# Self-driving UV-C disinfection robot that shines to one side

## Who needs it
- Hospital cleaning teams. Present UV equipment shines all round, so everyone must leave the room.
- This robot drives to several places in a room, faces a surface and disinfects it while a cleaner works behind it.

## What it must do
- Give 13 mJ/cm² at 254 nm to a surface 2 m away within 3 minutes.
- Send no direct UV behind it.
- Travel at 0.5 m/s and turn on the spot.
- Run 4 hours on a charge at an average of 250 W, from a 24 V class battery.
- Let one person push it away when it is dead.

## Limits
- At most 550 mm wide and 650 mm long; passes under a 2.1 m door head.
- At most 75 kg.
- Crosses 10 mm door sills and 1:12 ramps.
- Staff push it with 80 N and lean on it with 300 N, at its handle.
- Stability to IEC 60601-1: with wheels blocked, it stands against a push of 15% of its weight at 1.5 m.

## Safety
- One emergency stop ends both motion and UV.
- A person on the lit side puts the UV out.
- It stops short of a downward stair, and holds on a ramp without power.
- If it touches somebody, it does so gently.

## Surroundings
- Mopped floors, lint, disinfectant wipes, spilt liquid.
- It must not blow floor dust about.

## Business
- 50 a year.
- Build cost under 8,000 dollars; all tooling together under 5,000 dollars.
- Processes and suppliers are open.

---

## Light on one side, shade on the other

I start with the dose, because the lamps set the height. I reckon a 36 W T8 germicidal tube at 0.137 mW/cm² one metre away, and a quarter of that at two. Two tubes then need 13 / 0.0685 = 190 s, which is too long. Three need 127 s. A tube is 1,199 mm long, so it stands upright in a column between a low base and a small head. Shorter tubes in two tiers would double the holders and ballasts.

The tubes lie in a channel. Their front is 22 mm behind the column's front edges, so the flattest ray, from the far outer tube, still leaves about 8 degrees ahead of straight sideways. Nothing direct reaches the rear, where I put screen, buttons and handle. A folded bright aluminium reflector lines the channel.

The battery is 25.6 V, 50 Ah: 1,280 Wh / 250 W = 5.1 h new, and 4.1 h at 80% of its capacity. A 40 Ah pack would start at 4.1 h and soon fall short. At 12.5 kg it belongs in the base.

## A tall column on a small round base

A round drum with drive wheels on its centre line turns within its own outline. Wheels at one end would swing the other end into beds.

The column must not sway, so I don't spring what carries it. Rigid drive wheels with sprung castors would put 1.8 m of column on springs. Instead six unsprung swivel castors carry the robot, and each drive wheel rides on its own sprung trailing arm, 14 mm up and down. On uneven floors not all six castors touch, so the robot can rock; how far is to be tested.

The spring gives 1.59 N/mm x 35 mm = 56 N. It acts 144 mm from the pivot and the wheel 82 mm, so it adds 56 x 144 / 82 = 98 N at the tyre. With the drive's own weight, about 32 N, each tyre presses with 130 N.

The IEC push is harder. It grows with the robot's weight, so ballast can't help: the support must lie 0.15 x 1,500 = 225 mm from the middle. With a side castor swivelled inward by its 20 mm trail, its pivot would have to stand 245 mm out. Swung outward, the wheel would then reach 245 + 52 = 297 mm, and the robot would be nearly 600 mm wide. The width limit forbids this. I keep the narrow drum, so feet must make up the shortfall.

## Driving, holding and stopping

On a 1:12 ramp 66 kg needs 54 N, speeding up at 0.5 m/s² takes 33 N and rolling about 13 N. That is 100 N x 0.075 m / 2 = 3.8 N m a wheel. The gearmotor gives 4 rated and 8 peak. Driving forward, this pull presses the trailing arm down: each tyre carries 130 + 50 x 54 / 82 = 163 N and needs a grip of 0.31. In reverse the pull lifts the arm, the tyre carries 97 N and it needs 0.52. At 0.5 m/s a 150 mm wheel turns at 64 rpm, well under the gearmotor's 187.

The gearbox shaft shouldn't carry the robot. Two 6202 bearings in the milled arm hold a separate 15 mm axle. With half the robot on one wheel, 324 N, the outer bearing sees 324 x 37.5 / 17 = 715 N. If the tyre also scrubs sideways with a grip of 0.6, that adds 194 x 75 / 17 = 856 N. Together this is under half of the bearing's static rating of about 3.7 kN.

A spring-applied brake holds 5 N m at each wheel, against 54 x 0.075 / 2 = 2 N m on the ramp. A dead robot must still move, so a knob on the column turns a crank of 6 mm throw. It draws two Bowden cables by 12 mm and frees both brakes without power. An electric release alone would fail with the battery.

Four distance sensors look down through the scanner slots and see the floor 229 mm beyond the leading castor. Braking lifts a trailing arm a little: with a grip of only 0.4 the tyre's load falls to 130 / (1 + 0.4 x 54 / 82) = 103 N. Two tyres then brake 66 kg with 82 N. With 50 ms of delay, a stop from 0.5 m/s takes 25 + 100 = 125 mm on the level, but about 310 mm down a 1:12 ramp. So the controller slows the robot to 0.1 m/s before any ramp down on its route. Two laser scanners slow it to 0.2 m/s near obstacles, which is also its limit in reverse. Across front and rear lie soft safety edges that give 40 mm after they switch; a bare rear would push on for the whole stop.

The stop button's two contacts act on relays in series, two for the drives and two for the lamps. Three person sensors on the lit side lie in series with a lamp relay's coil, so a broken lead also puts the UV out.

## Fifty a year and no moulds

Moulds for drum and head would use up the tooling money. So the drum is two rolled 2 mm aluminium shells, the column cover one folded 1.5 mm sheet, and a few small mounts and surrounds are printed in ASA. The chassis is a 12 mm steel plate with rolled castor wells and two 6 mm bridges welded on. It is cut away for six castors and two drives, and what remains must be stiff.

Above it, hexagon pillars carry a 3 mm steel deck and an 8 mm aluminium lid. The column has its own frame: two T-slot uprights of 20 by 40 mm, laser-cut rungs and a folded steel foot. A load-bearing cover would save the uprights, but then it couldn't come off with its controls while the column stands. The head is milled from ABS, since a metal one would blind the aerial. Paint keeps UV off it.

There is no fan; drum and column shed the heat. A lip seal keeps lint and mop water out of each drive's bearings.

## Cables, assembly and service

All wiring to the column rises through one opening in the lid, inside a collar 12 mm high that keeps spilt liquid out. The lamps' power runs up the left and data up the right, behind the reflector. Only the motors' leads and the Bowden cables cross a moving joint, with slack for the arms.

The order is chassis, drives, castors and scanners; then the deck with its electronics, the battery, the lid, the column frame, the cover with its controls, the head, the reflector, the shells and last the tubes. To change a drive I take off the shells, draw its spring screw up through a 20 mm hole in the deck, take off the wheel, free leads, cable and circlip, and slide the arm out sideways. Battery and column stay.

## Check against the brief

- **Dose:** 127 of 180 s by estimate, which leaves 29% for the tubes' coating and ageing; to be tested.
- **No direct UV behind:** met by geometry. Light scattered by walls is to be measured.
- **Speed and turning:** met, 64 of 187 rpm, with the drive wheels on the centre line. The safety edges stand out in front and behind, so a turn sweeps a circle of 588 mm.
- **Run time and voltage:** met at 250 W with a new pack, 5.1 h against 4; 25.6 V. Aged to 80% it gives 4.1 h, too close to call: a discharge test must set when to replace it.
- **Size:** met. 475 of 550 mm wide, 588 of 650 mm long over both safety edges, 1,825 mm high under a 2,100 mm door head.
- **Mass:** 66 kg by estimate, without feet. Whether these stay within the remaining 9 kg is to be checked.
- **Ramps:** torque met. Even at 75 kg a steady climb takes (61 + 15) x 0.075 / 2 = 2.9 of 4 N m, and speeding up 4.3 of the 8 N m peak. In reverse a grip of 0.4 gives only 82 N against 61 + 15 = 76, so it must climb forwards; grip on wet floors to be tested.
- **Sills:** not shown. From a standstill the leading castor, with about 150 N on it, needs some 160 N to climb 10 mm; at a grip of 0.4 the tyres pull about 141. Whether a run-up at 0.2 m/s is enough is to be tested; if not, the castors must grow. At 45 degrees a sill may turn the robot aside, so routes must cross within 30 degrees of square.
- **80 N at the handle:** 80 x 0.856 = 68.5 N m. Sideways, with the castors swivelled inward, it leans by two or three degrees, until the lifted side's arm is at its stop, and should hold to about 83 N m; to be tested.
- **300 N on the handle:** up to about 270 N on a saddle screw, nearly double if they lean on one end, carried by friction. Whether the slots bear the preload for this has to be worked out; to be tested.
- **IEC push:** missed. It asks 0.15 x 647 x 1.5 = 146 N m; sideways the robot has at most 647 x 0.169 = 109, and about 83 with the castors inward. Whenever it stands still, it needs feet that sink too lightly to hurt a toe and then lock, with the lines between them more than 225 mm from the middle, inside the 550 mm width. Their room among castors and drives, their weight, their price and a hand release for a dead robot have to be worked out.
- **Emergency stop, person sensing:** provided; to be tested. The infrared sensors miss people who keep still; whether the cameras find them reliably has to be worked out.
- **Stairs:** on the level a stop uses 125 of 229 mm; to be tested. Down a ramp it would take about 310 mm from 0.5 m/s, so the robot goes down at 0.1 m/s: even at 75 kg a stop then takes 5 + 18 = 23 mm, which the safety edge can absorb too; to be tested. Routes avoid ramps that lead to stairs all the same, since the lower speed hangs on the map.
- **Holding on a ramp, moving when dead:** 5 N m against 2; facing downhill at a grip of 0.4 the tyres hold 82 N against 54, or 61 at 75 kg. There is a hand release; effort to be tested.
- **Gentle contact:** missed in the worst case, since from 0.5 m/s the edge absorbs only part of the stop. At 0.25 m/s on the level a stop would take 38 of the edge's 40 mm, and 41 if the feet bring the robot to 75 kg. So near obstacles and in reverse it drives at 0.2 m/s, which even then takes 10 + 18 = 28. Down a ramp with poor grip 0.25 m/s would take about 85, and the 0.1 m/s at which it goes down takes 23. The scanners' slowing fields must reach so far sideways that nobody can step in front of it at 0.5 m/s; how far, and whether the slots allow it, has to be worked out.
- **Liquid, lint and wipes:** seal and collar provided, but the Bowden cables' grommet stands only 2 mm above the lid and needs sealing too; to be tested.
- **Dust:** met, no fan.
- **Cost:** not costed; before release, quotes must show whether it keeps to 8,000 dollars a robot and 5,000 for tooling. Rolled and folded sheet, sawn profile, printed mounts and the absence of moulds serve it.

I haven't yet put the feet or the wider fields into the model that follows. Both hold up its release.

design.py (build123d, millimetres) builds the pieces and their assembly, and ends with product, the parts list, where each made piece names the folder of its shop programs. Its other words: bodies: what moves as one, the first standing still; joins: how the copies of a body hold; joints: a tree, each at 0 in the pose drawn; stops: copies that meet at the end of a range; couples: gears, screws, belts and cables; rolls: how it runs on the floor; springs: their two ends; cables: drawn only; order: each copy with the way it comes from, and how far; show: about six seconds of the product at work; along: threaded on before the wire is fixed; yearly: how many are made in a year; spec: the ratings, loads, sizes and flows of such a product; drives: what moves each axis; tools: tool points with their payload; harnesses: wires and cables with their ends, holds and runs, cut to length. Part 1 of 5:

FILE: design.py
"""One-sided UV-C disinfection robot. The screen side is the rear (-y); it drives and shines toward +y."""

import math

from build123d import *


# Drum. Bearings round it count from the rear, toward +x.
DRUM_R, SHELL_T, SKIRT_Z = 234, 2, 28
CHASSIS_R = DRUM_R - SHELL_T
LID_D, LID_TOP, LID_RIM, LID_EDGE_R = 475, 395, 6, 5
LID_T, LID_SPIGOT_R = 8, CHASSIS_R - 0.3  # with the spigot that centres the shells
PANEL_GAP = 0.5  # over shells and cover, so that lid and head seat on the frame
LID_Z, SHELL_TOP = LID_TOP - LID_T, LID_TOP - LID_RIM - PANEL_GAP
SEAM_ANGLE, SHELL_SCREW_ANGLE = 0.1, 3  # from each side's middle
SHELL_SCREW_BEARINGS = [side + way * SHELL_SCREW_ANGLE for side in (90, 270) for way in (-1, 1)]
SKIRT_SCREW_Z, TAB_SCREW_Z, STRAP_SCREW_Z = 42, 191, (255, 365)
STRAP_ARC, STRAP_Z, STRAP_H, SKIRT_STRAP_H = 10, 200, 184, 26  # butt straps behind the seams
ARCH_W, ARCH_TOP, ARCH_R = 116, 72, 22
SLOT_Z, SLOT_H, SLOT_ARC = 128, 15, 126
BUMPER_Z, BUMPER_H, BUMPER_T, BUMPER_ARC = 74, 30, 60, 106  # safety edges across the whole width, front and rear; each gives 40 after it switches
BUMPER_RAIL_T, BUMPER_WALL, BUMPER_NOSE_R, BUMPER_SCREW_BEARINGS = 8, 3, 12, (-51, -17, 17, 51)
BUMPER_PLUG_BEARING, BUMPER_PLUG_D, BUMPER_PLUG_L = 32, 10, 6
BEAD_D, BEAD_Z = 5, 146

# Welded chassis
FLOOR_Z, FLOOR_T = SKIRT_Z, 12
FLOOR_TOP = FLOOR_Z + FLOOR_T
CASTOR_RING_R, CASTOR_ANGLE = 218, 43
REAR_CASTORS = (-CASTOR_ANGLE, 0, CASTOR_ANGLE)
FRONT_CASTORS = tuple(180 + bearing for bearing in REAR_CASTORS)
WELL_R, WELL_T, WELL_ARC = 58, 4, 188
BRIDGE_Z, BRIDGE_T, BRIDGE_CAP_R, BRIDGE_R, BRIDGE_EDGE = 77, 6, 68, 231, 125
BRIDGE_TOP = BRIDGE_Z + BRIDGE_T
DRIVE_BAYS, BAY_R = ((30, -40, 40), (117, -40, 80), (166, -80, 80)), 10  # inner, rear and front edge of the room for motor, arm and wheel
PILLAR_AF, PILLAR_THREAD, PILLAR_DRILL = 19, 18, 22
REAR_PILLARS = [(side * 95, -92) for side in (-1, 1)]
FRONT_PILLARS = [(side * 170, 115) for side in (-1, 1)]  # 50 clear of the battery's hand holds
MAIN_PILLARS = REAR_PILLARS + FRONT_PILLARS
SIDE_PILLARS = [(side * 210, 0) for side in (-1, 1)]
BONDING_PIN_AT = (135, -129)

# Six castors carry the column
CASTOR_D, CASTOR_W, CASTOR_SPINE, CASTOR_TRAIL, CASTOR_COLLAR = 65, 46, 14, 20, 6
CASTOR_STEM_L = 20

# Four cliff sensors hang under the deck and look out through the scanner slots. Each sees the floor 230 beyond the leading castor.
CLIFF_BEARINGS, CLIFF_TILT = (210, 150, -30, 30), 28  # front left and right, rear left and right
CLIFF, CLIFF_SCREWS, CLIFF_SCREWS_AT = (32, 12, 20), 25.4, 5
CLIFF_KNEE_R, CLIFF_BRACKET_W, CLIFF_FOOT, CLIFF_OUT = 190, 40, 22, 10
CLIFF_STUDS = [(-13, -12), (-13, 12)]

# Drives. Places along the axle count outward from the gearbox's flange.
WHEEL_D, WHEEL_W, TYRE_T = 150, 40, 10  # on a track of 380
AXLE_Z, FLANGE_X, WHEEL_AT = WHEEL_D / 2, 120, 50
GEARBOX_L, MOTOR_L, BRAKE_L, BRAKE_D = 45, 38, 33, 38
MOTOR_D, MOTOR_FLANGE, MOTOR_FLANGE_T, MOTOR_PITCH, MOTOR_PILOT = 60, 64, 8, 52, 30
MOTOR_SHAFT, MOTOR_SHAFT_L, MOTOR_KEY = 12, 21, 4
MOTOR_LEADS = {"phases": (0, MOTOR_D / 2 + 3, -66), "brake": (0, BRAKE_D / 2 + 3, -97), "sensors": (0, BRAKE_D / 2 + 3, -108)}
LEVER_AT, LEVER_T, LEVER_W, LEVER_R, LEVER_SEAT_D, LEVER_PLAY = -87, 2, 10, 40, 32, 0.1  # the brake's release lever turns on its body
CABLE_STOP_T, CABLE_STOP_Y = 8, (32, 42)
HOUSING_L, HOUSING_W, HOUSING_NOSE = 65, MOTOR_FLANGE, 50
HOUSING_CORNER_R, HOUSING_ROOT_R = 6, 10
HOUSING_THREAD, HOUSING_DRILL = 14, 17
BEARING_BORE, BEARING_D, BEARING_W = 15, 35, 11  # 6202 with seals, drawn as its two rings
SHOULDER_AT, SPACER_L, SLEEVE_D, SLEEVE_BORE, SLEEVE_L = 27, 6, 20, 15.03, 12
OUTER_SPACER_D, OUTER_SPACER_BORE = 34.8, 30
BEARINGS_AT = (SHOULDER_AT, SHOULDER_AT + BEARING_W + SPACER_L)
CIRCLIP_AT = BEARINGS_AT[1] + BEARING_W
CIRCLIP_GROOVE_W, SEAL_W = 1.6, 7  # DIN 472, DIN 3760
HUB_AT, HUB_L, HUB_WASHER_T = CIRCLIP_AT + SLEEVE_L, 30, 4
AXLE_FROM, AXLE_TO, AXLE_COLLAR, AXLE_BORE_L = 4, HUB_AT + HUB_L - 1, 21, 18
AXLE_PILOT_DRILL, AXLE_THREAD, AXLE_DRILL = 11.8, 17, 20
KEY_W, KEY_L, KEY_SEAT, KEY_AT = 5, 20, 3, HUB_AT + 14  # DIN 6885 A
LEAD_IN, DOWEL_DRILL, DOWEL_PRESS, DOWEL_SLIP = 0.5, 5.8, 5.97, 6.03

# Suspension. Each drive housing is a trailing arm, sprung on its own: its wheel rises and falls 14, and presses on a level floor with 130 N.
PIVOT_Y, PIVOT_Z, SWING = 82, 54, 10
ARM_W, ARM_BOSS_R, ARM_FRONT_H, TAIL_END_Y = 44, 12.5, 23, -83
BUSH_BORE, BUSH_D, BUSH_L, BUSH_FLANGE, BUSH_T = 15, 17, 12, 23, 1  # ISO 3547
PIVOT_BAR, PIVOT_JOURNAL, PIVOT_END, PIVOT_SHIM = 32, BUSH_BORE - 0.04, 169, 1
PIVOT_SHOULDER, PIVOT_GROOVE_AT = FLANGE_X - BUSH_T, FLANGE_X + ARM_W + BUSH_T + PIVOT_SHIM + 0.1
PIVOT_GROOVE_D, PIVOT_GROOVE_W = 14.3, 1.1  # DIN 471
PIVOT_SCREWS_X, PIVOT_DOWELS_X, PIVOT_DOWEL_DEEP = (-102, -40, 40, 102), (-75, 75), 9
PIVOT_DOWEL_SLOT = (8, 6.05)  # the first dowel places the shaft; the second, in this slot, squares it
POST_X, POST_Y, POST_D, POST_L = FLANGE_X + ARM_W / 2, -62, 10, 100  # ISO 7379
POST_SLOT, POST_SLOT_Y = (20, 12), POST_Y - 2
SPRING_D, SPRING_WIRE, SPRING_COILS, SPRING_FREE = 34, 2.5, 8, 95  # 1.6 N/mm, 56 N on a level floor
SPRING_Z, SPRING_SEAT_D, SPRING_SEAT_DEEP = 76, 35, 3
SPRING_CAP_D, SPRING_CAP_T, SPRING_CAP_SPIGOT, SPRING_CAP_BORE = 36, 4, 28.5, 10.2
SPRING_TOP = FLOOR_TOP + POST_L - SPRING_CAP_T
DROOP_PAD_D, DROOP_PAD_BORE, DROOP_PAD_T, BUMP_STOP_D = 30, 9.5, 3, 16

# Equipment deck
DECK_Z, DECK_T, DECK_R, DECK_BEND_R = 170, 3, 229, 4
DECK_TOP = DECK_Z + DECK_T
TAB_W, TAB_H, TAB_ROOT = 16, 29, 219
TAB_FACE = math.sqrt(CHASSIS_R**2 - (TAB_W / 2) ** 2)
SHEET_T, SHEET_R = 2, 2  # all inner brackets
BATTERY, BATTERY_Y = (220, 190, 175), 100
BATTERY_Z, VOLTS = DECK_TOP + SHEET_T, 25.6
BATTERY_SOCKETS, BATTERY_SOCKET_Z = {"power": -40, "can": -90}, 150
TRAY_L, TRAY_WALL, TRAY_LIP, TRAY_STUDS = 198, 125, 20, (110, 110)
BULKHEAD_Y = BATTERY_Y - TRAY_L / 2
HOLD_DOWN_Y, HOLD_DOWN_W, HOLD_DOWN_T, HOLD_DOWN_R, HOLD_DOWN_SCREW_X = 120, 30, 3, 4, 128
PAD_T, PAD_SQUEEZED, PAD_L = 6, 4, 200
COMPUTER, COMPUTER_AT, COMPUTER_STUDS = (100, 104, 45), (42, 230), (114, 70)
COMPUTER_PORTS = {"supply": -40, "board": -26, "screen": -13, "floor": 0, "depth": 13, "wide": 26, "aerial": 41}
SCANNER_PORTS = (-18, 0)
FUSE_AT, FUSE_STUDS = (-65, 225), 46
FUSE_TABS = {"pack": (-10, 15, 14), "charger": (0, 15, 14), "isolator": (10, 15, 14)}
EAR_T = 2  # mounting ears of the bought units
BOARD, BOARD_Y, BOARD_T, BOARD_STANDOFF, BOARD_CORNER_R = (160, 120), -140, 1.6, 10, 3
BOARD_HOLES = [(x, y) for x in (-75, 5, 75) for y in (-55, 0, 55)]
EARTH_AT, EARTH_HOLE, RING_T = [(-108, -155), (0, -160)], 4, 1  # bonding studs on deck and column foot, their holes; a ring terminal's thickness
GROMMETS, GROMMET_HOLE = [(-20, -58), (-128, -108), (128, -108), (-140, 72), (140, 72)], 30
POST_ACCESS = 20  # a key reaches each spring post, and the post comes out, through the deck
DRIVER, DRIVER_Y, DRIVER_SCREWS = (120, 70, 28), -82, (134, 50)
DRIVER_SOCKETS = {"supply": (-10, 24), "can": (8, 24), "phases": (46, -20), "sensors": (22, -20)}
SCANNER_Y, SCANNER_W, SCANNER_H, SCANNER_PITCH = 180, 50, 70, 40
SCANNER_MOUNT_L, SCANNER_MOUNT_T, SCANNER_MOUNT_PITCH = 84, 6, 68
SCANNER_SCREW_SEAT, SCANNER_LEADS_Z = 2.25, {"data": 8, "fields": 20}
CABLE_CLIP_AT, CABLE_CLIP_REACH = (60, 133), 9

# Column
COLUMN_W, COLUMN_REAR, COLUMN_TOP = 242, -195, 1752
COLUMN_D, COVER_T, COVER_R = 180, 1.5, 2
COLUMN_H, COLUMN_FRONT = COLUMN_TOP - LID_TOP, COLUMN_REAR + COLUMN_D
INSIDE_X, INSIDE_Y = COLUMN_W / 2 - COVER_T, COLUMN_REAR + COVER_T
PROFILE_W, PROFILE_D, PROFILE_LIP, PROFILE_CORE, PROFILE_THREAD = 20, 40, 1.8, 4.2, 14  # T-slot profile, slot 5
UPRIGHT_X, UPRIGHT_Y = INSIDE_X - PROFILE_W / 2, -152
GROOVES_Y = (UPRIGHT_Y - PROFILE_W / 2, UPRIGHT_Y + PROFILE_W / 2)
FRAME_FRONT = UPRIGHT_Y + PROFILE_D / 2
COVER_SCREW_Z = [455 + 310 * k for k in range(5)]
FOOT_T, FOOT_R, FOOT_H, FOOT_Y, FOOT_SCREW_Z = 4, 4, 160, (-186, -100), (418, 482, 546)
GUSSET_Z, FOOT_SETBACK = (30, 100), 3
FOOT_X = UPRIGHT_X - PROFILE_W / 2
FOOT_BOLTS = [(side * 75, y) for side in (-1, 1) for y in (-170, -112)]
FOOT_DOWELS = [(side * 40, -165) for side in (-1, 1)]
FOOT_DOWEL_SLOT = (8, 6.3)  # the first dowel places the foot; the second, in this slot, squares it
CABLE_WAY, CABLE_WAY_Y, CABLE_WAY_R, CABLE_WAY_EDGE = (116, 44), -112, 12, 1.5
UPSTAND_H, UPSTAND_T, UPSTAND_SPIGOT, UPSTAND_PLAY = 12, 5, 2, 0.3  # keeps liquid on the lid out of the cable way
MEMBER_L, MEMBER_H, MEMBER_LIP_L, MEMBER_LIP = 236, 30, 120, 14
MEMBERS_Z = [980 + 220 * k for k in range(4)]
TIES_X, TIE_SLOT, TIE_PITCH = (76, 91), (2.5, 6), 8.5
TIE_MOUNTS = {"upper": (62, 1185), "lower": (32, 1165)}  # inside the cover
TIE_MOUNT, TIE_MOUNT_BRIDGE, TIE_MOUNT_SLOT = (19, 19, 2), (8, 8, 5), (4, 1.5)
GEAR_TRAY_Z, GEAR_TRAY_H, GEAR_TRAY_PITCH = 750, 330, 300
BALLAST, BALLAST_SCREWS, BALLAST_SOCKET = (36, 160, 28), 174, (8, 17)
CHARGE_AT, CHARGE_HOLE, CHARGE_L, CHARGE_SCREWS = (-96, 600), 24, 18, [(-9.5, 12), (9.5, -12)]  # XLR D-size cut-out

# Lamp bay
LAMP_D, LAMP_L, LAMP_CAP, LAMP_PINS = 26, 1199, 14, 12.7  # T8 36 W with G13 caps
LAMP_Y, LAMP_Z, LAMPS_X = -50, 523, (-42, 0, 42)
HOLDER_W, HOLDER_T, HOLDER_REACH, HOLDER_SCREWS = 26, 12, 36, 18
CONTACT_T, CONTACT_W, CONTACT_Y, TERMINAL_PITCH = 0.4, 5, 1.5, 4
TERMINAL_Z, TERMINAL_GRIP_Z, TERMINAL_ENTRY, TERMINAL_BOSS = 5, 7, 3, 10  # live metal stays inside the holder, 4 or more from rail, screws and reflector
RAILS_Z = (LAMP_Z - 0.5 - HOLDER_T / 2, LAMP_Z + LAMP_L + 0.5 + HOLDER_T / 2)
RAIL_W, RAIL_FACE = 124, LAMP_Y - HOLDER_REACH
REFLECTOR_T, REFLECTOR_BACK, REFLECTOR_FLANGE, WING_ANGLE = 1, -81, 25, 45
REFLECTOR_Z, REFLECTOR_H, REFLECTOR_SCREW_Y = LID_TOP + 1, COLUMN_H - 5, COLUMN_FRONT - 11
TRIM_WALL, TRIM_DEEP = 1, 5
SHIELD, SHIELD_Y, SHIELD_WINDOW, SHIELD_WINDOW_Y = (236, 126), -20, (120, 26), 16
HOOD_W, HOOD_FOOT, HOOD_L, HOOD_ANGLE, HOOD_R = 230, 22, 54, 60, 8  # shades the shield's window from tubes and reflector
HOOD_SCREWS = [(side * 95, -12) for side in (-1, 1)]

# Controls
SCREEN, SCREEN_Z, SCREEN_PICTURE, SCREEN_GLASS = (168, 275), 1493, (139, 245), 3
SCREEN_BODY, VESA, SCREEN_PORT = (156, 263, 26), 75, (55, -115)  # VESA 75
CLAMP_W, CLAMP_H, CLAMP_T, CLAMP_R = 180, 100, 3, 4
GASKET_T, GASKET_SQUEEZED = 3, 2
SCREEN_Y = COLUMN_REAR - GASKET_SQUEEZED
PLATE, PLATE_Z, PLATE_T, PLATE_R, PLATE_BEVEL = (166, 84), 1268, 8, 5, 3
START_X, START_HOLE = -43, 22.25
GRILLE_X, GRILLE, GRILLE_PITCH, GRILLE_HOLE = 39, (13, 9), 4, 2
SPEAKER_W, SPEAKER_PITCH, SPEAKER_FLANGE, SPEAKER_DEEP = 52, 42, 2.5, 20
SPEAKER_SCREWS = [(GRILLE_X + u * SPEAKER_PITCH / 2, v * SPEAKER_PITCH / 2) for u in (-1, 1) for v in (-1, 1)]
PLATE_SCREWS, PLATE_THREAD, PLATE_DRILL = [(-68, -25), (-68, 25)], 5.4, 6.2
STOP_Z, KEY_Z, COLLAR_D, COLLAR_T = 1092, 1038, 60, 1
PANEL_HOLE, KEY_SWITCH_D, KEY_SWITCH_L = 22.3, 19, 28  # IEC 60947-5-1 hole
STOP_NOTCH, KEY_SWITCH_FLATS, PANEL_PLAY = (3.2, 13), 16, 0.3  # IEC 60947-5-1 key notch, double-D barrel
SURROUND_W, SURROUND_T, SURROUND_Z = 62, 9, (STOP_Z + KEY_Z) / 2
SURROUND_FACE, SURROUND_SCREWS = 3, 44
PAN, PAN_Z, PAN_DEEP = (162, 72), 474, 30
PAN_T, PAN_R, PAN_FLANGE, PAN_STUDS = 1, 1, 18, (130, 96)
PAN_Y = COLUMN_REAR + PAN_DEEP
ROCKERS_X, ISOLATOR_X, ISOLATOR_LEAN = (-46, -15), 48, 15
ISOLATOR_L, ISOLATOR_STUDS, ISOLATOR_LUGS = 30, 22, (4, 31)
HANDLE_W, HANDLE_D, HANDLE_Z, HANDLE_Y, HANDLE_R = 298, 20, 856, -250, 30
HANDLE_WALL, HANDLE_END_Y, HANDLE_SCREWS_Y = 3, -110, (UPRIGHT_Y - 33, UPRIGHT_Y + 33)
INSERT_D, INSERT_L, INSERT_HEAD, INSERT_CENTRE = 13.7, 83, 3, 2.5  # the solid ends on which the handle's screws bear
HANDLE_SEAT, HANDLE_COUNTERBORE = 3, 9
HANDLE_X = (HANDLE_W - HANDLE_D) / 2
SADDLE, SADDLE_R, SADDLE_RISE = (84, 42, 13), 2, 10  # its middle lies that far above the bar
SADDLE_SCREWS, SADDLE_SEAT, SADDLE_COUNTERBORE = [(y - UPRIGHT_Y, z) for y in GROOVES_Y for z in (0, 23)], 4.5, 10
KNOB_D, KNOB_REACH, KNOB_Y, KNOB_Z = 46, 53, -96, 585

# Brake release. The side knob turns a crank that draws two Bowden cables by 12; it comes to its stop 20 degrees past centre, and so stays.
CRANK_THROW, CRANK_TURN, CRANK_D, CRANK_T, CRANK_PLAY = 6, 200, 28, 8, 0.1
LEVER_SWING = round(math.degrees(2 * CRANK_THROW / LEVER_R))
SPINDLE_BORE, SPINDLE_D, SPINDLE_L, SPINDLE_FLAT, SPINDLE_FLAT_L = 8, 7.9, 30, 3, 13
KNOB_BORE_L, KNOB_SCREW_AT, KNOB_SCREW_L = 18, 9, 8
CRANK_PIN, CRANK_PIN_HEAD, CRANK_PIN_THREAD = (4, 8), (7, 3), (3, 7)  # diameters and lengths of a shoulder screw
STOP_PIN_D, STOP_PIN_L, STOP_PIN_R, STOP_PIN_PRESS, STOP_SLOT_W, STOP_SLOT_DEEP = 3, 12, 10, 2.98, 4, 5
RELEASE_W, RELEASE_T, RELEASE_TOP, RELEASE_DROP, RELEASE_R = 32, 12, 17, 50, 2
RELEASE_SHELF_T, RELEASE_SHELF_H, RELEASE_SCREWS = 10, 32, [(-9, -26), (9, -26)]
ADJUSTERS, ADJUSTER_HEAD, ADJUSTER_THREAD, ADJUSTER_OUT = [(-6.5, 24), (6.5, 24)], (8, 10), 13, 3
BOWDEN_D, BOWDEN_WIRE, BOWDEN_SEAT = 4, 1.5, (2, 4.2, 6)  # the seat's bore for the wire, its socket for the sheath and that one's depth
BOWDEN_HOLE, BOWDEN_LID_AT, BOWDEN_DECK_AT = 15, (107, -74), (152, 36)

# Head
HEAD, HEAD_TOP, HEAD_R, HEAD_BEVEL, HEAD_EDGE_R = (305, 240), 1825, 4, 30, 3
HEAD_Y = COLUMN_REAR + HEAD[1] / 2
BAND_Z, BAND_H = 1774, 15
CAP_Z = BAND_Z + BAND_H
HEAD_BASE_H, CAP_H = BAND_Z - COLUMN_TOP, HEAD_TOP - CAP_Z
FACET, FACET_H, EYE_Z = 13, 20, 1807
EYE_L = 34
SENSOR_D, SENSOR_PITCH, SENSOR_NUT = 12, 1, (17, 4)  # M12 x 1 barrels of the person sensors
HEAD_FLOOR, HEAD_POCKET, POCKET_R = 10, (250, 210), 10
HEAD_FLOOR_Z = COLUMN_TOP + HEAD_FLOOR
HEAD_WINDOW, HEAD_WINDOW_Y = (196, 44), -116
BAND_WINDOW, CAP_POCKET, CAP_ROOF = (252, 210), (252, 224), 5
CAP_SCREWS, CAP_INSERT_DEEP = (270, 130), 10
CAMERA_H, CAMERA_BACK = 25, COLUMN_REAR + HEAD[1] - 25
CAMERA_Z = CAP_Z + 0.5 + CAMERA_H / 2
CAMERAS = {"depth": (0, 90, 45, 35), "wide": (72, 36, 26, 0)}  # x, width, screw pitch, socket
CAMERA_BRACKET_X, CAMERA_BRACKET_FOOT, CAMERA_BRACKET_SCREWS = (-76, 94), 60, (-15, 70)
TILT, TILT_DOWN, BEAM_SENSOR_X, BEAM_SENSOR_OUT = 55, 22, 62, 24  # a second depth camera and a fifth person sensor look down ahead
LOOK_WINDOW, LOOK_WINDOW_AT, LOOK_WINDOW_R = (126, 34), (-13, 12), 6
LIGHT_BOARD, LIGHT_BOARD_Y, LIGHT_BOARD_POST = (236, 30), -162, 15
LIGHT_BOARD_HOLES = [(x, 4) for x in (-90, 0, 90)]
AERIAL_AT = (50, -54)

# Standard fasteners, by thread size. Screws in metal and plain nuts take medium thread locker; terminals stay dry.
CLEAR = {3: 3.4, 4: 4.5, 5: 5.5, 6: 6.6, 8: 9, 10: 10.5}
PITCH = {3: 0.5, 4: 0.7, 5: 0.8, 6: 1, 8: 1.25, 10: 1.5}
CAP_HEAD = {3: (5.5, 2.5), 4: (7, 3), 5: (8.5, 4), 6: (10, 5), 8: (13, 6)}  # ISO 4762: head, key
SMALL_KEY = {3: 2, 4: 2.5, 5: 3, 6: 4}  # ISO 7380 and ISO 10642
SUNK_HEAD = 2.24  # ISO 10642, in diameters
NUT = {3: (5.5, 2.4), 4: (7, 3.2), 5: (8, 4.7), 6: (10, 5.2), 8: (13, 6.8), 10: (16, 8.4)}  # ISO 4032: flats, height
LOCK_NUT_H = {3: 4, 4: 5, 5: 6.2, 8: 9.2, 10: 11.4}  # over the nylon ring
CLINCH = {3: (4.2, 6.3, 1.5), 4: (5.4, 7.9, 2), 5: (6.4, 8.7, 2)}  # hole, body, height
DRILL_POINT = 118

X, Y, Z = Vector(1, 0, 0), Vector(0, 1, 0), Vector(0, 0, 1)
UP = (Align.CENTER, Align.CENTER, Align.MIN)
DOWN = (Align.CENTER, Align.CENTER, Align.MAX)
SIDES = (-1, 1)

# Units as sold
EMERGENCY_STOP_D = 22  # threaded body in the hole
EMERGENCY_STOP_COLLAR = 29.5  # collar diameter
EMERGENCY_STOP_COLLAR_H = 11  # collar height
EMERGENCY_STOP_HEAD = 40  # mushroom head diameter
EMERGENCY_STOP_HEAD_H = 19  # head height
EMERGENCY_STOP_RISE = 39  # head's top above the panel, without a key
EMERGENCY_STOP_TRAVEL = 5  # travel to the latch
EMERGENCY_STOP_PANEL = SURROUND_FACE + COLLAR_T  # panel thickness that it is drawn for
EMERGENCY_STOP_MAX_PANEL = 5  # thickest panel
EMERGENCY_STOP_NUT = 29  # fixing ring diameter
EMERGENCY_STOP_NUT_H = 6  # fixing ring height
EMERGENCY_STOP_DEEP = 47  # depth behind the panel's front, without solder tabs
EMERGENCY_STOP_BLOCK_W = 10  # width of one contact block
EMERGENCY_STOP_BLOCK_L = 38  # length of the contact blocks
EMERGENCY_STOP_BLOCKS = 2  # contact blocks side by side
EMERGENCY_STOP_SCREW = 5.5  # head of a terminal screw, turned from behind (0: solder tabs)
PANEL_PUSH_BUTTON_BARREL = 22  # barrel thread, major diameter
PANEL_PUSH_BUTTON_HEAD = 25  # head diameter
PANEL_PUSH_BUTTON_HEAD_H = 2.2  # head height
PANEL_PUSH_BUTTON_BUTTON = 17  # button diameter
PANEL_PUSH_BUTTON_RAISE = 0.3  # how far the button stands above the head
PANEL_PUSH_BUTTON_TRAVEL = 3  # button travel
PANEL_PUSH_BUTTON_THREAD_L = 16  # threaded length behind the panel's front
PANEL_PUSH_BUTTON_DEPTH = 30  # depth behind the panel's front, without the tabs
PANEL_PUSH_BUTTON_TABS = [[-5.5, 0], [0, 0], [5.5, 0], [0, -5.5], [0, 5.5]]  # tabs' places, x and y
PANEL_PUSH_BUTTON_TAB_L = 7  # tab length
PANEL_PUSH_BUTTON_NUT = 25  # nut across flats
PANEL_PUSH_BUTTON_PANEL = PLATE_T  # panel thickness for which the nut is drawn
PANEL_PUSH_BUTTON_RING = [19.4]  # diameter of the light ring, on lit sizes
ROCKER_SWITCH_L = 31  # rim length, in front of the panel
ROCKER_SWITCH_W = 25  # rim width
ROCKER_SWITCH_RIM = 2.2  # rim thickness
ROCKER_SWITCH_CUT_L = 28.5  # cut-out length
ROCKER_SWITCH_CUT_W = 22  # cut-out width
ROCKER_SWITCH_PANEL_MIN = 0.8  # thinnest panel
ROCKER_SWITCH_PANEL_MAX = 3  # thickest panel
ROCKER_SWITCH_DEPTH = 17  # body depth behind the panel's front, without the tabs
ROCKER_SWITCH_TILT = 8  # tilt of the rocker to either side
ROCKER_SWITCH_TAB_W = 6.3  # width of the push-on tabs
ROCKER_SWITCH_TAB_L = 9  # length of the tabs
ROCKER_SWITCH_TABS = [[0, 0], [10, 0]]  # tabs' places, x and y
SLOT_NUT_THREAD = 5  # thread diameter
SLOT_NUT_L = 11.5  # length along the groove
SLOT_NUT_W = 8  # width under the lips
SLOT_NUT_B = 3.7  # thickness under the lips
SLOT_NUT_EDGE = 2.4  # height of the upright sides, above the bevels
SLOT_NUT_NECK = 4.8  # width of the rib that stands in the opening
SLOT_NUT_RIB = 0.8  # height of that rib
SLOT_NUT_END = 4  # from the thread's axis to the near end
SLOT_NUT_BALL = 2  # diameter of the sprung ball
SLOT_NUT_OUT = 0.8  # the ball stands out, pressed in by the groove's floor
INTERNAL_CIRCLIP_T = 1.5  # ring thickness
INTERNAL_CIRCLIP_LUG = 5.4  # height of the lugs, across the ring
INTERNAL_CIRCLIP_B = 3.4  # ring's width opposite the gap
INTERNAL_CIRCLIP_HOLE = 2.5  # plier holes
INTERNAL_CIRCLIP_GROOVE = 37  # groove diameter
INTERNAL_CIRCLIP_GAP = 6.8  # gap between the lugs, fitted
SHAFT_CIRCLIP_T = 1  # ring thickness
SHAFT_CIRCLIP_LUG = 3.6  # height of the lugs, across the ring
SHAFT_CIRCLIP_B = 2.2  # ring's width opposite the gap
SHAFT_CIRCLIP_HOLE = 1.7  # plier holes
SHAFT_CIRCLIP_WIDE = 3.4  # width of a lug, along the ring
SHAFT_CIRCLIP_GAP = 3.3  # gap between the lugs, fitted
SHOULDER_SCREW_HEAD = (16, 7)  # diameter and height
SHOULDER_SCREW_NECK = (6.25, 2.8)  # diameter and length
SHOULDER_SCREW_THREAD = (8, 13)  # size, and length with the neck


def at(x, y, z, axis=Z, across=None):
    """A place whose own z lies along axis, and its own x along across."""
    return Plane((x, y, z), x_dir=across or (X if abs(axis.X) < 1e-6 else Z.cross(axis)), z_dir=axis).location


def round_drum(bearing, radius):
    return radius * math.sin(math.radians(bearing)), -radius * math.cos(math.radians(bearing))


def radial(bearing, radius, z):
    """A place on the drum that looks outward."""
    return at(*round_drum(bearing, radius), z, Vector(*round_drum(bearing, 1)))


def eye_places(y, z):
    """The four corner facets of a head whose middle lies at y."""
    return [at(u * (HEAD[0] - FACET) / 2, y + v * (HEAD[1] - FACET) / 2, z, Vector(u, v).normalized()) for v in SIDES for u in SIDES]


def folded(points, thickness, radius):
    """Section of a folded sheet: points follow one face, and the metal lies to their left."""
    face = [Vector(*p) for p in points]
    ways = [(b - a).normalized() for a, b in zip(face, face[1:])]
    normals = [Z.cross(w) for w in (ways[0], *ways, ways[-1])]
    back = [p + (m + n) * (thickness / (1 + m.dot(n))) for p, m, n in zip(face, normals, normals[1:])]
    with BuildSketch(mode=Mode.PRIVATE) as section:
        Polygon(*face, *reversed(back), align=None)
        for k in range(1, len(face) - 1):
            inner, outer = (back[k], face[k]) if ways[k - 1].cross(ways[k]).Z > 0 else (face[k], back[k])
            fillet(section.vertices().sort_by_distance(inner)[0], radius)
            fillet(section.vertices().sort_by_distance(outer)[0], radius + thickness)
    return section.sketch


def turned(*points):
    """A solid of revolution about z, from (radius, z) corners."""
    with BuildPart(mode=Mode.PRIVATE) as solid:
        with BuildSketch(Plane.XZ):
            Polygon(*points, align=None)
        revolve(axis=Axis.Z)
    return solid.part


def rolled(radius, thickness, z, height, arc):
    """A rolled strip of that inner radius, centred on the rear."""
    with BuildPart(mode=Mode.PRIVATE) as strip:
        with BuildSketch(Plane.XZ.rotated((0, 0, -90 - arc / 2))):
            with Locations((radius, z)):
                Rectangle(thickness, height, align=Align.MIN)
        revolve(axis=Axis.Z, revolution_arc=arc)
    return strip.part


def point_length(d):
    return d / 2 / math.tan(math.radians(DRILL_POINT / 2))


def blind_hole(d, depth, drill, drill_depth):
    """A tapped or reamed hole down from z = 0, with the drill's run-out and point."""
    return turned((0, 0), (d / 2, 0), (d / 2, -depth), (drill / 2, -depth), (drill / 2, -drill_depth), (0, -drill_depth - point_length(drill)))


def tapped(size, depth, drill_depth):
    return blind_hole(size, depth, size - PITCH[size], drill_depth)


def grid(pitches, x=0, y=0):
    return [(x + u * pitches[0] / 2, y + v * pitches[1] / 2) for u in SIDES for v in SIDES]


def frame_holes():
    """What a member across the uprights needs: two screw holes, and four bridges for cable ties."""
    with BuildSketch(mode=Mode.PRIVATE) as holes:
        with GridLocations(2 * UPRIGHT_X, 0, 2, 1):
            Circle(CLEAR[5] / 2)
        with Locations(*[(side * x, 0) for side in SIDES for x in TIES_X]):
            with GridLocations(TIE_PITCH, 0, 2, 1):
                SlotOverall(TIE_SLOT[1], TIE_SLOT[0], rotation=90)
    return holes.sketch


# ---------------------------------------------------------------- chassis

PIVOT_SCREWS = [(x, PIVOT_Y) for x in PIVOT_SCREWS_X]
DRIVE_DOWELS = [(x, PIVOT_Y) for x in PIVOT_DOWELS_X]
SPRING_POSTS = [(side * POST_X, POST_Y) for side in SIDES]
CLIFF_PLACES = [Rot(0, 0, bearing - 90) * Pos(CLIFF_KNEE_R, 0, DECK_Z) for bearing in CLIFF_BEARINGS]


def bridge_screws(way):
    """M4 holes in the rear (-1) or front (1) bridge: two for the scanner mount, two for its cable clips."""
    return [(side * SCANNER_MOUNT_PITCH / 2, way * SCANNER_Y) for side in SIDES] + [(side * CABLE_CLIP_AT[0], way * (CABLE_CLIP_AT[1] + CABLE_CLIP_REACH)) for side in SIDES]


def make_floor_plate():
    with BuildPart() as plate:
        with BuildSketch() as outline:
            Circle(CHASSIS_R)
            with Locations(*[round_drum(b, CASTOR_RING_R) for b in REAR_CASTORS + FRONT_CASTORS]):
                Circle(WELL_R, mode=Mode.SUBTRACT)
            for inner, rear, front in DRIVE_BAYS:  # open to the rim, so that a drive comes off sideways
                with Locations(*[(side * CHASSIS_R, (rear + front) / 2) for side in SIDES]):
                    RectangleRounded(2 * (CHASSIS_R - inner), front - rear, BAY_R, mode=Mode.SUBTRACT)
        extrude(outline.sketch, amount=FLOOR_T)
        for places, d in ((SPRING_POSTS, 8), (DRIVE_DOWELS, DOWEL_PRESS), (grid(DRIVER_SCREWS, y=DRIVER_Y), 4)):
            with Locations(*places):
                Hole(d / 2)
        with Locations(*[at(x, y, 0, -Z) for x, y in REAR_PILLARS + PIVOT_SCREWS]):
            CounterSinkHole(CLEAR[6] / 2, SUNK_HEAD * 3, counter_sink_angle=90)
    return plate.part


def make_castor_well():
    with BuildPart() as well:
        add(rolled(WELL_R, WELL_T, 0, BRIDGE_Z - FLOOR_TOP, WELL_ARC))
    return well.part


def bridge_outline(bearings, way):
    """A cap over each well, joined by a shelf for the scanner."""
    with BuildSketch(mode=Mode.PRIVATE) as outline:
        with Locations((0, way * (BRIDGE_EDGE + DRUM_R) / 2)):
            Rectangle(2 * round_drum(CASTOR_ANGLE, CASTOR_RING_R)[0], DRUM_R - BRIDGE_EDGE)
        with Locations(*[round_drum(b, CASTOR_RING_R) for b in bearings]):
            Circle(BRIDGE_CAP_R)
        Circle(BRIDGE_R, mode=Mode.INTERSECT)
    return outline.sketch


def make_rear_bridge():
    with BuildPart() as bridge:
        extrude(bridge_outline(REAR_CASTORS, -1), amount=BRIDGE_T)
        with Locations(*[round_drum(b, CASTOR_RING_R) for b in REAR_CASTORS]):
            Hole(CLEAR[10] / 2)
        with Locations(*bridge_screws(-1)):
            Hole(2)
    return bridge.part


def make_front_bridge():
    with BuildPart() as bridge:
        extrude(bridge_outline(FRONT_CASTORS, 1), amount=BRIDGE_T)
        with Locations(*[round_drum(b, CASTOR_RING_R) for b in FRONT_CASTORS]):
            Hole(CLEAR[10] / 2)
        with Locations(*[at(x, y, 0, -Z) for x, y in FRONT_PILLARS]):
            CounterSinkHole(CLEAR[6] / 2, SUNK_HEAD * 3, counter_sink_angle=90)
        with Locations(*bridge_screws(1)):
            Hole(2)
    return bridge.part


def pillar(length):
    with BuildPart() as bar:
        with BuildSketch():
            RegularPolygon(PILLAR_AF / 2, 6, major_radius=False)
        extrude(amount=length)
        with Locations(at(0, 0, length), at(0, 0, 0, -Z)):
            add(tapped(6, PILLAR_THREAD, PILLAR_DRILL), mode=Mode.SUBTRACT)
    return bar.part


def make_lower_pillar():
    return pillar(DECK_Z - FLOOR_TOP)


def make_upper_pillar():
    return pillar(LID_Z - DECK_TOP)


def make_front_pillar():
    return pillar(DECK_Z - BRIDGE_TOP)


def make_scanner_mount():
    with BuildPart() as mount:
        with BuildSketch():
            RectangleRounded(SCANNER_MOUNT_L, SCANNER_W, 8)
            RectangleRounded(26, 30, 5, mode=Mode.SUBTRACT)
        extrude(amount=SCANNER_MOUNT_T)
        with GridLocations(SCANNER_MOUNT_PITCH, 0, 2, 1):
            Hole(CLEAR[4] / 2)
        with Locations(*[at(side * SCANNER_PITCH / 2, 0, 0, -Z) for side in SIDES]):
            CounterBoreHole(CLEAR[3] / 2, 3.25, SCANNER_SCREW_SEAT)
    return mount.part


CLIFF_SIGHT = X.rotate(Axis.Y, CLIFF_TILT)
CLIFF_SEAT = at(0, 0, 0, CLIFF_SIGHT, Y) * Pos(0, -SHEET_T - CLIFF[1] / 2, CLIFF_OUT)  # the sensor on its bracket
CLIFF_SEAT_SCREWS = [CLIFF_SEAT * at(side * CLIFF_SCREWS / 2, CLIFF[1] / 2 + SHEET_T, CLIFF_SCREWS_AT, Y) for side in SIDES]


def make_cliff_bracket():
    """Its foot lies under z = 0, and its flange slopes down toward +x."""
    tip = CLIFF_SIGHT * (CLIFF_OUT + CLIFF[2])
    with BuildPart() as bracket:
        with BuildSketch(Plane.XZ):
            add(folded([(tip.X, tip.Z), (0, 0), (-CLIFF_FOOT, 0)], SHEET_T, SHEET_R))
        extrude(amount=CLIFF_BRACKET_W / 2, both=True)
        with Locations(*CLIFF_STUDS):
            Hole(CLEAR[4] / 2)
        with Locations(*CLIFF_SEAT_SCREWS):
            Hole(CLEAR[3] / 2)
    return bracket.part


# ---------------------------------------------------------------- drives


def swung(y, z):
    """Height at y of a face of the arm that lay level at z before the arm swung up."""
    swing = math.radians(SWING)
    return PIVOT_Z + (z - PIVOT_Z) / math.cos(swing) + (PIVOT_Y - y) * math.tan(swing)


def arm_section(side):
    """About the axle. At full droop the tail's underside lies flat on its pad."""
    half, front, sole = HOUSING_W / 2, PIVOT_Y + ARM_BOSS_R, PIVOT_Z - ARM_BOSS_R
    tail, pad = SPRING_Z + SPRING_SEAT_DEEP, FLOOR_TOP + DROOP_PAD_T
    corners = [(-half, sole, HOUSING_CORNER_R), (front, sole, ARM_BOSS_R), (front, sole + ARM_FRONT_H, ARM_BOSS_R),
               (half, AXLE_Z + half, HOUSING_CORNER_R), (-half, AXLE_Z + half, HOUSING_CORNER_R), (-half, tail, HOUSING_ROOT_R),
               (TAIL_END_Y, tail, 2), (TAIL_END_Y, swung(TAIL_END_Y, pad), 2), (-half, swung(-half, pad), HOUSING_ROOT_R)]
    with BuildSketch(mode=Mode.PRIVATE) as section:
        Polygon(*[(side * y, z - AXLE_Z) for y, z, _ in corners[::side]], align=None)
        for y, z, radius in corners:
            fillet(section.vertices().sort_by_distance((side * y, z - AXLE_Z))[0], radius)
    return section.sketch


def drive_housing(side):
    """The left (-1) and the right (1) one are mirror images."""
    with BuildPart() as housing:
        extrude(arm_section(side), amount=ARM_W)
        Cylinder(HOUSING_NOSE / 2, HOUSING_L, align=UP)
        with Locations((0, 0, HOUSING_L)):
            CounterBoreHole(MOTOR_PILOT / 2, BEARING_D / 2, HOUSING_L - SHOULDER_AT)
        for end in (0, -1):
            chamfer(housing.faces().sort_by(Axis.Z)[end].inner_wires()[0].edges(), LEAD_IN)
        with Locations((0, 0, CIRCLIP_AT)):
            Cylinder(INTERNAL_CIRCLIP_GROOVE / 2, CIRCLIP_GROOVE_W, align=UP, mode=Mode.SUBTRACT)
        with Locations(*[at(x, y, 0, -Z) for x, y in grid((MOTOR_PITCH, MOTOR_PITCH))]):
            add(tapped(5, HOUSING_THREAD, HOUSING_DRILL), mode=Mode.SUBTRACT)
        with Locations(*[at(side * PIVOT_Y, PIVOT_Z - AXLE_Z, z, way) for z, way in ((0, -Z), (ARM_W, Z))]):
            CounterSinkHole(BUSH_D / 2, BUSH_D / 2 + LEAD_IN, counter_sink_angle=90)
        with Locations(at(side * POST_Y, SPRING_Z - AXLE_Z, ARM_W / 2, Y)):
            Cylinder(SPRING_SEAT_D / 2, SPRING_SEAT_DEEP, align=UP, mode=Mode.SUBTRACT)
        with BuildSketch(Plane(at(side * POST_SLOT_Y, SPRING_Z - AXLE_Z, ARM_W / 2, Y))):
            SlotOverall(*POST_SLOT)
        extrude(amount=-HOUSING_W / 2, mode=Mode.SUBTRACT)
    return housing.part


def make_left_drive_housing():
    return drive_housing(-1)


def make_right_drive_housing():
    return drive_housing(1)


def make_pivot_shaft():
    drop = PIVOT_Z - FLOOR_TOP
    with BuildPart() as shaft:
        Cylinder(PIVOT_BAR / 2, 2 * PIVOT_SHOULDER)
        chamfer(shaft.edges().filter_by(GeomType.CIRCLE), LEAD_IN)
        Cylinder(PIVOT_JOURNAL / 2, 2 * PIVOT_END)
        chamfer(shaft.edges().group_by(Axis.Z)[0] + shaft.edges().group_by(Axis.Z)[-1], LEAD_IN)
        with Locations(*[at(0, 0, side * PIVOT_GROOVE_AT, Z * side) for side in SIDES]):
            add(ring(PIVOT_BAR, PIVOT_GROOVE_D, PIVOT_GROOVE_W), mode=Mode.SUBTRACT)
        split(bisect_by=Plane(at(0, -drop, 0, Y)))  # the flat on which it lies
        with Locations(*[at(0, -drop, x, -Y) for x in PIVOT_SCREWS_X]):
            add(tapped(6, PILLAR_THREAD, PILLAR_DRILL), mode=Mode.SUBTRACT)
        with Locations(at(0, -drop, PIVOT_DOWELS_X[0], -Y)):
            add(blind_hole(DOWEL_SLIP, PIVOT_DOWEL_DEEP, DOWEL_DRILL, PIVOT_DOWEL_DEEP + 1), mode=Mode.SUBTRACT)
        with BuildSketch(Plane(at(0, -drop, PIVOT_DOWELS_X[1], -Y, Z))):
            SlotOverall(*PIVOT_DOWEL_SLOT)
        extrude(amount=-PIVOT_DOWEL_DEEP, mode=Mode.SUBTRACT)
    return shaft.part


def make_wheel_spring():
    return ring(SPRING_D, SPRING_D - 2 * SPRING_WIRE, SPRING_TOP - SPRING_Z)  # the coils' envelope


BUMP_STOP_L = SPRING_TOP - swung(POST_Y - BUMP_STOP_D / 2, SPRING_Z)

def make_spring_cap():
    """The spring bears on z = 0; the nose inside it is the arm's bump stop."""
    with BuildPart() as cap:
        Cylinder(SPRING_CAP_SPIGOT / 2, SPRING_CAP_T, align=UP)
        chamfer(cap.edges().sort_by(Axis.Z)[-1], 2 * LEAD_IN)
        Cylinder(SPRING_CAP_D / 2, SPRING_CAP_T, align=DOWN)
        Cylinder(BUMP_STOP_D / 2, BUMP_STOP_L, align=UP)
        Hole(SPRING_CAP_BORE / 2)
    return cap.part


def make_axle():
    with BuildPart() as axle:
        with Locations((0, 0, AXLE_FROM)):
            Cylinder(AXLE_COLLAR / 2, SHOULDER_AT - AXLE_FROM, align=UP)
            Cylinder(BEARING_BORE / 2, AXLE_TO - AXLE_FROM, align=UP)
        with Locations(at(0, 0, AXLE_FROM, -Z)):
            add(blind_hole(MOTOR_SHAFT, AXLE_BORE_L, AXLE_PILOT_DRILL, AXLE_BORE_L + 1), mode=Mode.SUBTRACT)
        chamfer(axle.edges().group_by(Axis.Z)[0] + axle.edges().group_by(Axis.Z)[-1], LEAD_IN)
        with Locations((0, 0, AXLE_TO)):
            add(tapped(6, AXLE_THREAD, AXLE_DRILL), mode=Mode.SUBTRACT)
        with BuildSketch(Plane(at(0, BEARING_BORE / 2 - KEY_SEAT, KEY_AT, Y, Z))):  # seat of the wheel's key
            SlotOverall(KEY_L, KEY_W)
        with BuildSketch(Plane(at(0, 0, AXLE_FROM, Y, Z))):  # slot for the gearbox's key
            SlotOverall(2 * (MOTOR_SHAFT_L - AXLE_FROM), MOTOR_KEY)
        extrude(amount=AXLE_COLLAR, mode=Mode.SUBTRACT)
    return axle.part


def ring(outside, bore, length, edge=0):
    with BuildPart() as tube:
        Cylinder(outside / 2, length, align=UP)
        if edge:
            chamfer(tube.edges().sort_by(Axis.Z)[-1], edge)
        Hole(bore / 2)
    return tube.part


def make_inner_spacer():
    return ring(SLEEVE_D, SLEEVE_BORE, SPACER_L, LEAD_IN)


def make_outer_spacer():
    return ring(OUTER_SPACER_D, OUTER_SPACER_BORE, SPACER_L, LEAD_IN)


def make_seal_sleeve():
    return ring(SLEEVE_D, SLEEVE_BORE, SLEEVE_L, LEAD_IN)


# ---------------------------------------------------------------- deck, lid and shells


def make_deck():
    tab = folded([(TAB_ROOT - 1, 0), (TAB_FACE, 0), (TAB_FACE, TAB_H)], DECK_T, DECK_BEND_R)
    with BuildPart() as deck:
        with BuildSketch():
            Circle(DECK_R)
            with GridLocations(2 * DECK_R, 0, 2, 1):  # reliefs round the tabs
                RectangleRounded(2 * (DECK_R - TAB_ROOT), 50, 2, mode=Mode.SUBTRACT)
            with Locations(*MAIN_PILLARS, *SIDE_PILLARS):
                Circle(CLEAR[6] / 2, mode=Mode.SUBTRACT)
            with Locations(*grid(TRAY_STUDS, y=BATTERY_Y)):
                Circle(CLEAR[5] / 2, mode=Mode.SUBTRACT)
            with Locations(*[(side * HOLD_DOWN_SCREW_X, HOLD_DOWN_Y) for side in SIDES]):
                Circle(CLINCH[5][0] / 2, mode=Mode.SUBTRACT)
            with Locations(*[(x, BOARD_Y + y) for x, y in BOARD_HOLES]):
                Circle(CLINCH[3][0] / 2, mode=Mode.SUBTRACT)
            with Locations(EARTH_AT[0]):
                Circle(EARTH_HOLE / 2, mode=Mode.SUBTRACT)
            with Locations(*GROMMETS):
                Circle(GROMMET_HOLE / 2, mode=Mode.SUBTRACT)
            with Locations(BOWDEN_DECK_AT):
                Circle(BOWDEN_HOLE / 2, mode=Mode.SUBTRACT)
            with Locations(*SPRING_POSTS):
                Circle(POST_ACCESS / 2, mode=Mode.SUBTRACT)
        extrude(amount=DECK_T)
        with Locations(*[Pos(0, 0, -DECK_Z) * place * Pos(*stud) for place in CLIFF_PLACES for stud in CLIFF_STUDS]):
            Hole(2)
        for bearing in SHELL_SCREW_BEARINGS:
            with BuildSketch(Plane.XZ.rotated((0, 0, bearing - 90))):
                add(tab)
            extrude(amount=TAB_W / 2, both=True)
            with Locations(radial(bearing, TAB_FACE, TAB_SCREW_Z - DECK_Z)):
                Hole(CLINCH[4][0] / 2, DECK_T + 1)
    return deck.part


BULKHEAD_STUDS = grid(COMPUTER_STUDS, *COMPUTER_AT) + [(FUSE_AT[0] + side * FUSE_STUDS / 2, FUSE_AT[1]) for side in SIDES]


def make_battery_tray():
    """Its tall rear wall is the bulkhead that carries computer and main fuse."""
    end = TRAY_L / 2
    with BuildPart() as tray:
        with BuildSketch(Plane.YZ):
            add(folded([(-end, TRAY_WALL), (-end, 0), (end, 0), (end, TRAY_LIP)], SHEET_T, SHEET_R))
        extrude(amount=BATTERY[0] / 2, both=True)
        with Locations(*grid(TRAY_STUDS)):
            Hole(2.5)
        with Locations(*[at(x, -end, z - DECK_TOP, -Y) for x, z in BULKHEAD_STUDS]):
            Hole(2, SHEET_T + 1)
    return tray.part


def make_battery_strap():
    wall, top, toe = BATTERY[0] / 2 + 1, SHEET_T + BATTERY[2] + PAD_SQUEEZED, HOLD_DOWN_SCREW_X + 9
    with BuildPart() as strap:
        with BuildSketch(Plane.XZ):
            add(folded([(-toe, 0), (-wall, 0), (-wall, top), (wall, top), (wall, 0), (toe, 0)], HOLD_DOWN_T, HOLD_DOWN_R))
        extrude(amount=HOLD_DOWN_W / 2, both=True)
        with GridLocations(2 * HOLD_DOWN_SCREW_X, 0, 2, 1):
            Hole(CLEAR[6] / 2)
    return strap.part


def make_battery_pad():
    with BuildPart() as pad:
        with BuildSketch():
            RectangleRounded(PAD_L, HOLD_DOWN_W - 2, 3)
        extrude(amount=PAD_T)
    return pad.part


def cable_way(margin):
    """The opening between drum and column, or its outline that much further out."""
    with BuildSketch(mode=Mode.PRIVATE) as way:
        RectangleRounded(CABLE_WAY[0] + 2 * margin, CABLE_WAY[1] + 2 * margin, CABLE_WAY_R + margin)
    return way.sketch


def make_cable_upstand():
    """It stands on the lid at z = 0."""
    with BuildPart() as upstand:
        extrude(cable_way(UPSTAND_T), amount=UPSTAND_H)
        extrude(cable_way(UPSTAND_SPIGOT), amount=-LID_T)
        extrude(cable_way(0), amount=UPSTAND_H, both=True, mode=Mode.SUBTRACT)
        chamfer(upstand.faces().sort_by(Axis.Z)[-1].inner_wires()[0].edges(), CABLE_WAY_EDGE)
    return upstand.part


def make_lid():
    with BuildPart() as lid:
        with Locations((0, 0, LID_T)):
            Cylinder(LID_D / 2, LID_RIM, align=DOWN)
        fillet(lid.edges().sort_by(Axis.Z)[-1], LID_EDGE_R)
        Cylinder(LID_SPIGOT_R, LID_T - LID_RIM, align=UP)
        with BuildSketch():
            with Locations((0, CABLE_WAY_Y)):
                add(cable_way(UPSTAND_SPIGOT + UPSTAND_PLAY))
        extrude(amount=LID_T, mode=Mode.SUBTRACT)
        for face in (0, -1):
            chamfer(lid.faces().sort_by(Axis.Z)[face].inner_wires()[0].edges(), LEAD_IN)
        with Locations(*[(x, y, LID_T) for x, y in MAIN_PILLARS + SIDE_PILLARS]):
            CounterSinkHole(CLEAR[6] / 2, SUNK_HEAD * 3, counter_sink_angle=90)
        with Locations(*FOOT_BOLTS):
            Hole(CLEAR[8] / 2)
        with Locations(*FOOT_DOWELS):
            Hole(DOWEL_PRESS / 2)
        with Locations(BONDING_PIN_AT):
            Hole(3)
        with Locations(BOWDEN_LID_AT):
            Hole(BOWDEN_HOLE / 2)
    return lid.part


BUMPER_PLUG = radial(BUMPER_PLUG_BEARING, DRUM_R, BUMPER_Z + BUMPER_H / 2 - SKIRT_Z)
BUMPER_SCREWS = [radial(bearing, CHASSIS_R, BUMPER_Z + BUMPER_H / 2 - SKIRT_Z) for bearing in BUMPER_SCREW_BEARINGS]


def make_rear_shell():
    spread = math.tan(math.asin(ARCH_W / 2 / DRUM_R))
    with BuildPart() as half:
        add(rolled(CHASSIS_R, SHELL_T, 0, SHELL_TOP - SKIRT_Z, 180 - 2 * SEAM_ANGLE))
        add(rolled(CHASSIS_R - 1, SHELL_T + 2, SLOT_Z - SKIRT_Z, SLOT_H, SLOT_ARC), mode=Mode.SUBTRACT)
        for bearing in REAR_CASTORS:  # cut before rolling, so their sides point at the drum's axis
            for radius in (CASTOR_RING_R, DRUM_R + 2):
                with BuildSketch(Plane(radial(bearing, radius, 0))):
                    RectangleRounded(2 * radius * spread, 2 * (ARCH_TOP - SKIRT_Z), ARCH_R)
            loft(ruled=True, mode=Mode.SUBTRACT)
        heights = (SKIRT_SCREW_Z, TAB_SCREW_Z, *STRAP_SCREW_Z)
        with Locations(*[radial(side * (90 - SHELL_SCREW_ANGLE), DRUM_R, z - SKIRT_Z) for side in SIDES for z in heights]):
            Hole(CLEAR[4] / 2, SHELL_T + 1)
        with Locations(BUMPER_PLUG):
            Hole(BUMPER_PLUG_D / 2 + 1, SHELL_T + 1)
        with Locations(*BUMPER_SCREWS):
            Hole(CLEAR[4] / 2, SHELL_T + 1)
    return half.part


def make_front_shell():
    return make_rear_shell()  # only the rear one gets the slot bead


def make_slot_bead():
    with BuildPart() as bead:
        with BuildSketch(Plane.XZ.rotated((0, 0, -90 - SLOT_ARC / 2))):
            with Locations((DRUM_R + BEAD_D / 2, 0)):
                Circle(BEAD_D / 2)
        revolve(axis=Axis.Z, revolution_arc=SLOT_ARC)
    return bead.part


def butt_strap(height, screws):
    with BuildPart() as strap:
        add(rolled(CHASSIS_R - SHEET_T, SHEET_T, 0, height, STRAP_ARC))
        with Locations(*[radial(side * SHELL_SCREW_ANGLE, CHASSIS_R, z) for side in SIDES for z in screws]):
            Hole(CLINCH[4][0] / 2, SHEET_T + 1)
    return strap.part


def make_seam_strap():
    return butt_strap(STRAP_H, [z - STRAP_Z for z in STRAP_SCREW_Z])


def make_skirt_strap():
    return butt_strap(SKIRT_STRAP_H, [SKIRT_STRAP_H / 2])


def board(size, holes):
    with BuildPart() as laminate:
        with BuildSketch():
            RectangleRounded(*size, BOARD_CORNER_R)
            with Locations(*holes):
                Circle(1.6, mode=Mode.SUBTRACT)
        extrude(amount=BOARD_T)
    return laminate.part


def make_control_board():
    return board(BOARD, BOARD_HOLES)


def make_light_board():
    return board(LIGHT_BOARD, LIGHT_BOARD_HOLES)
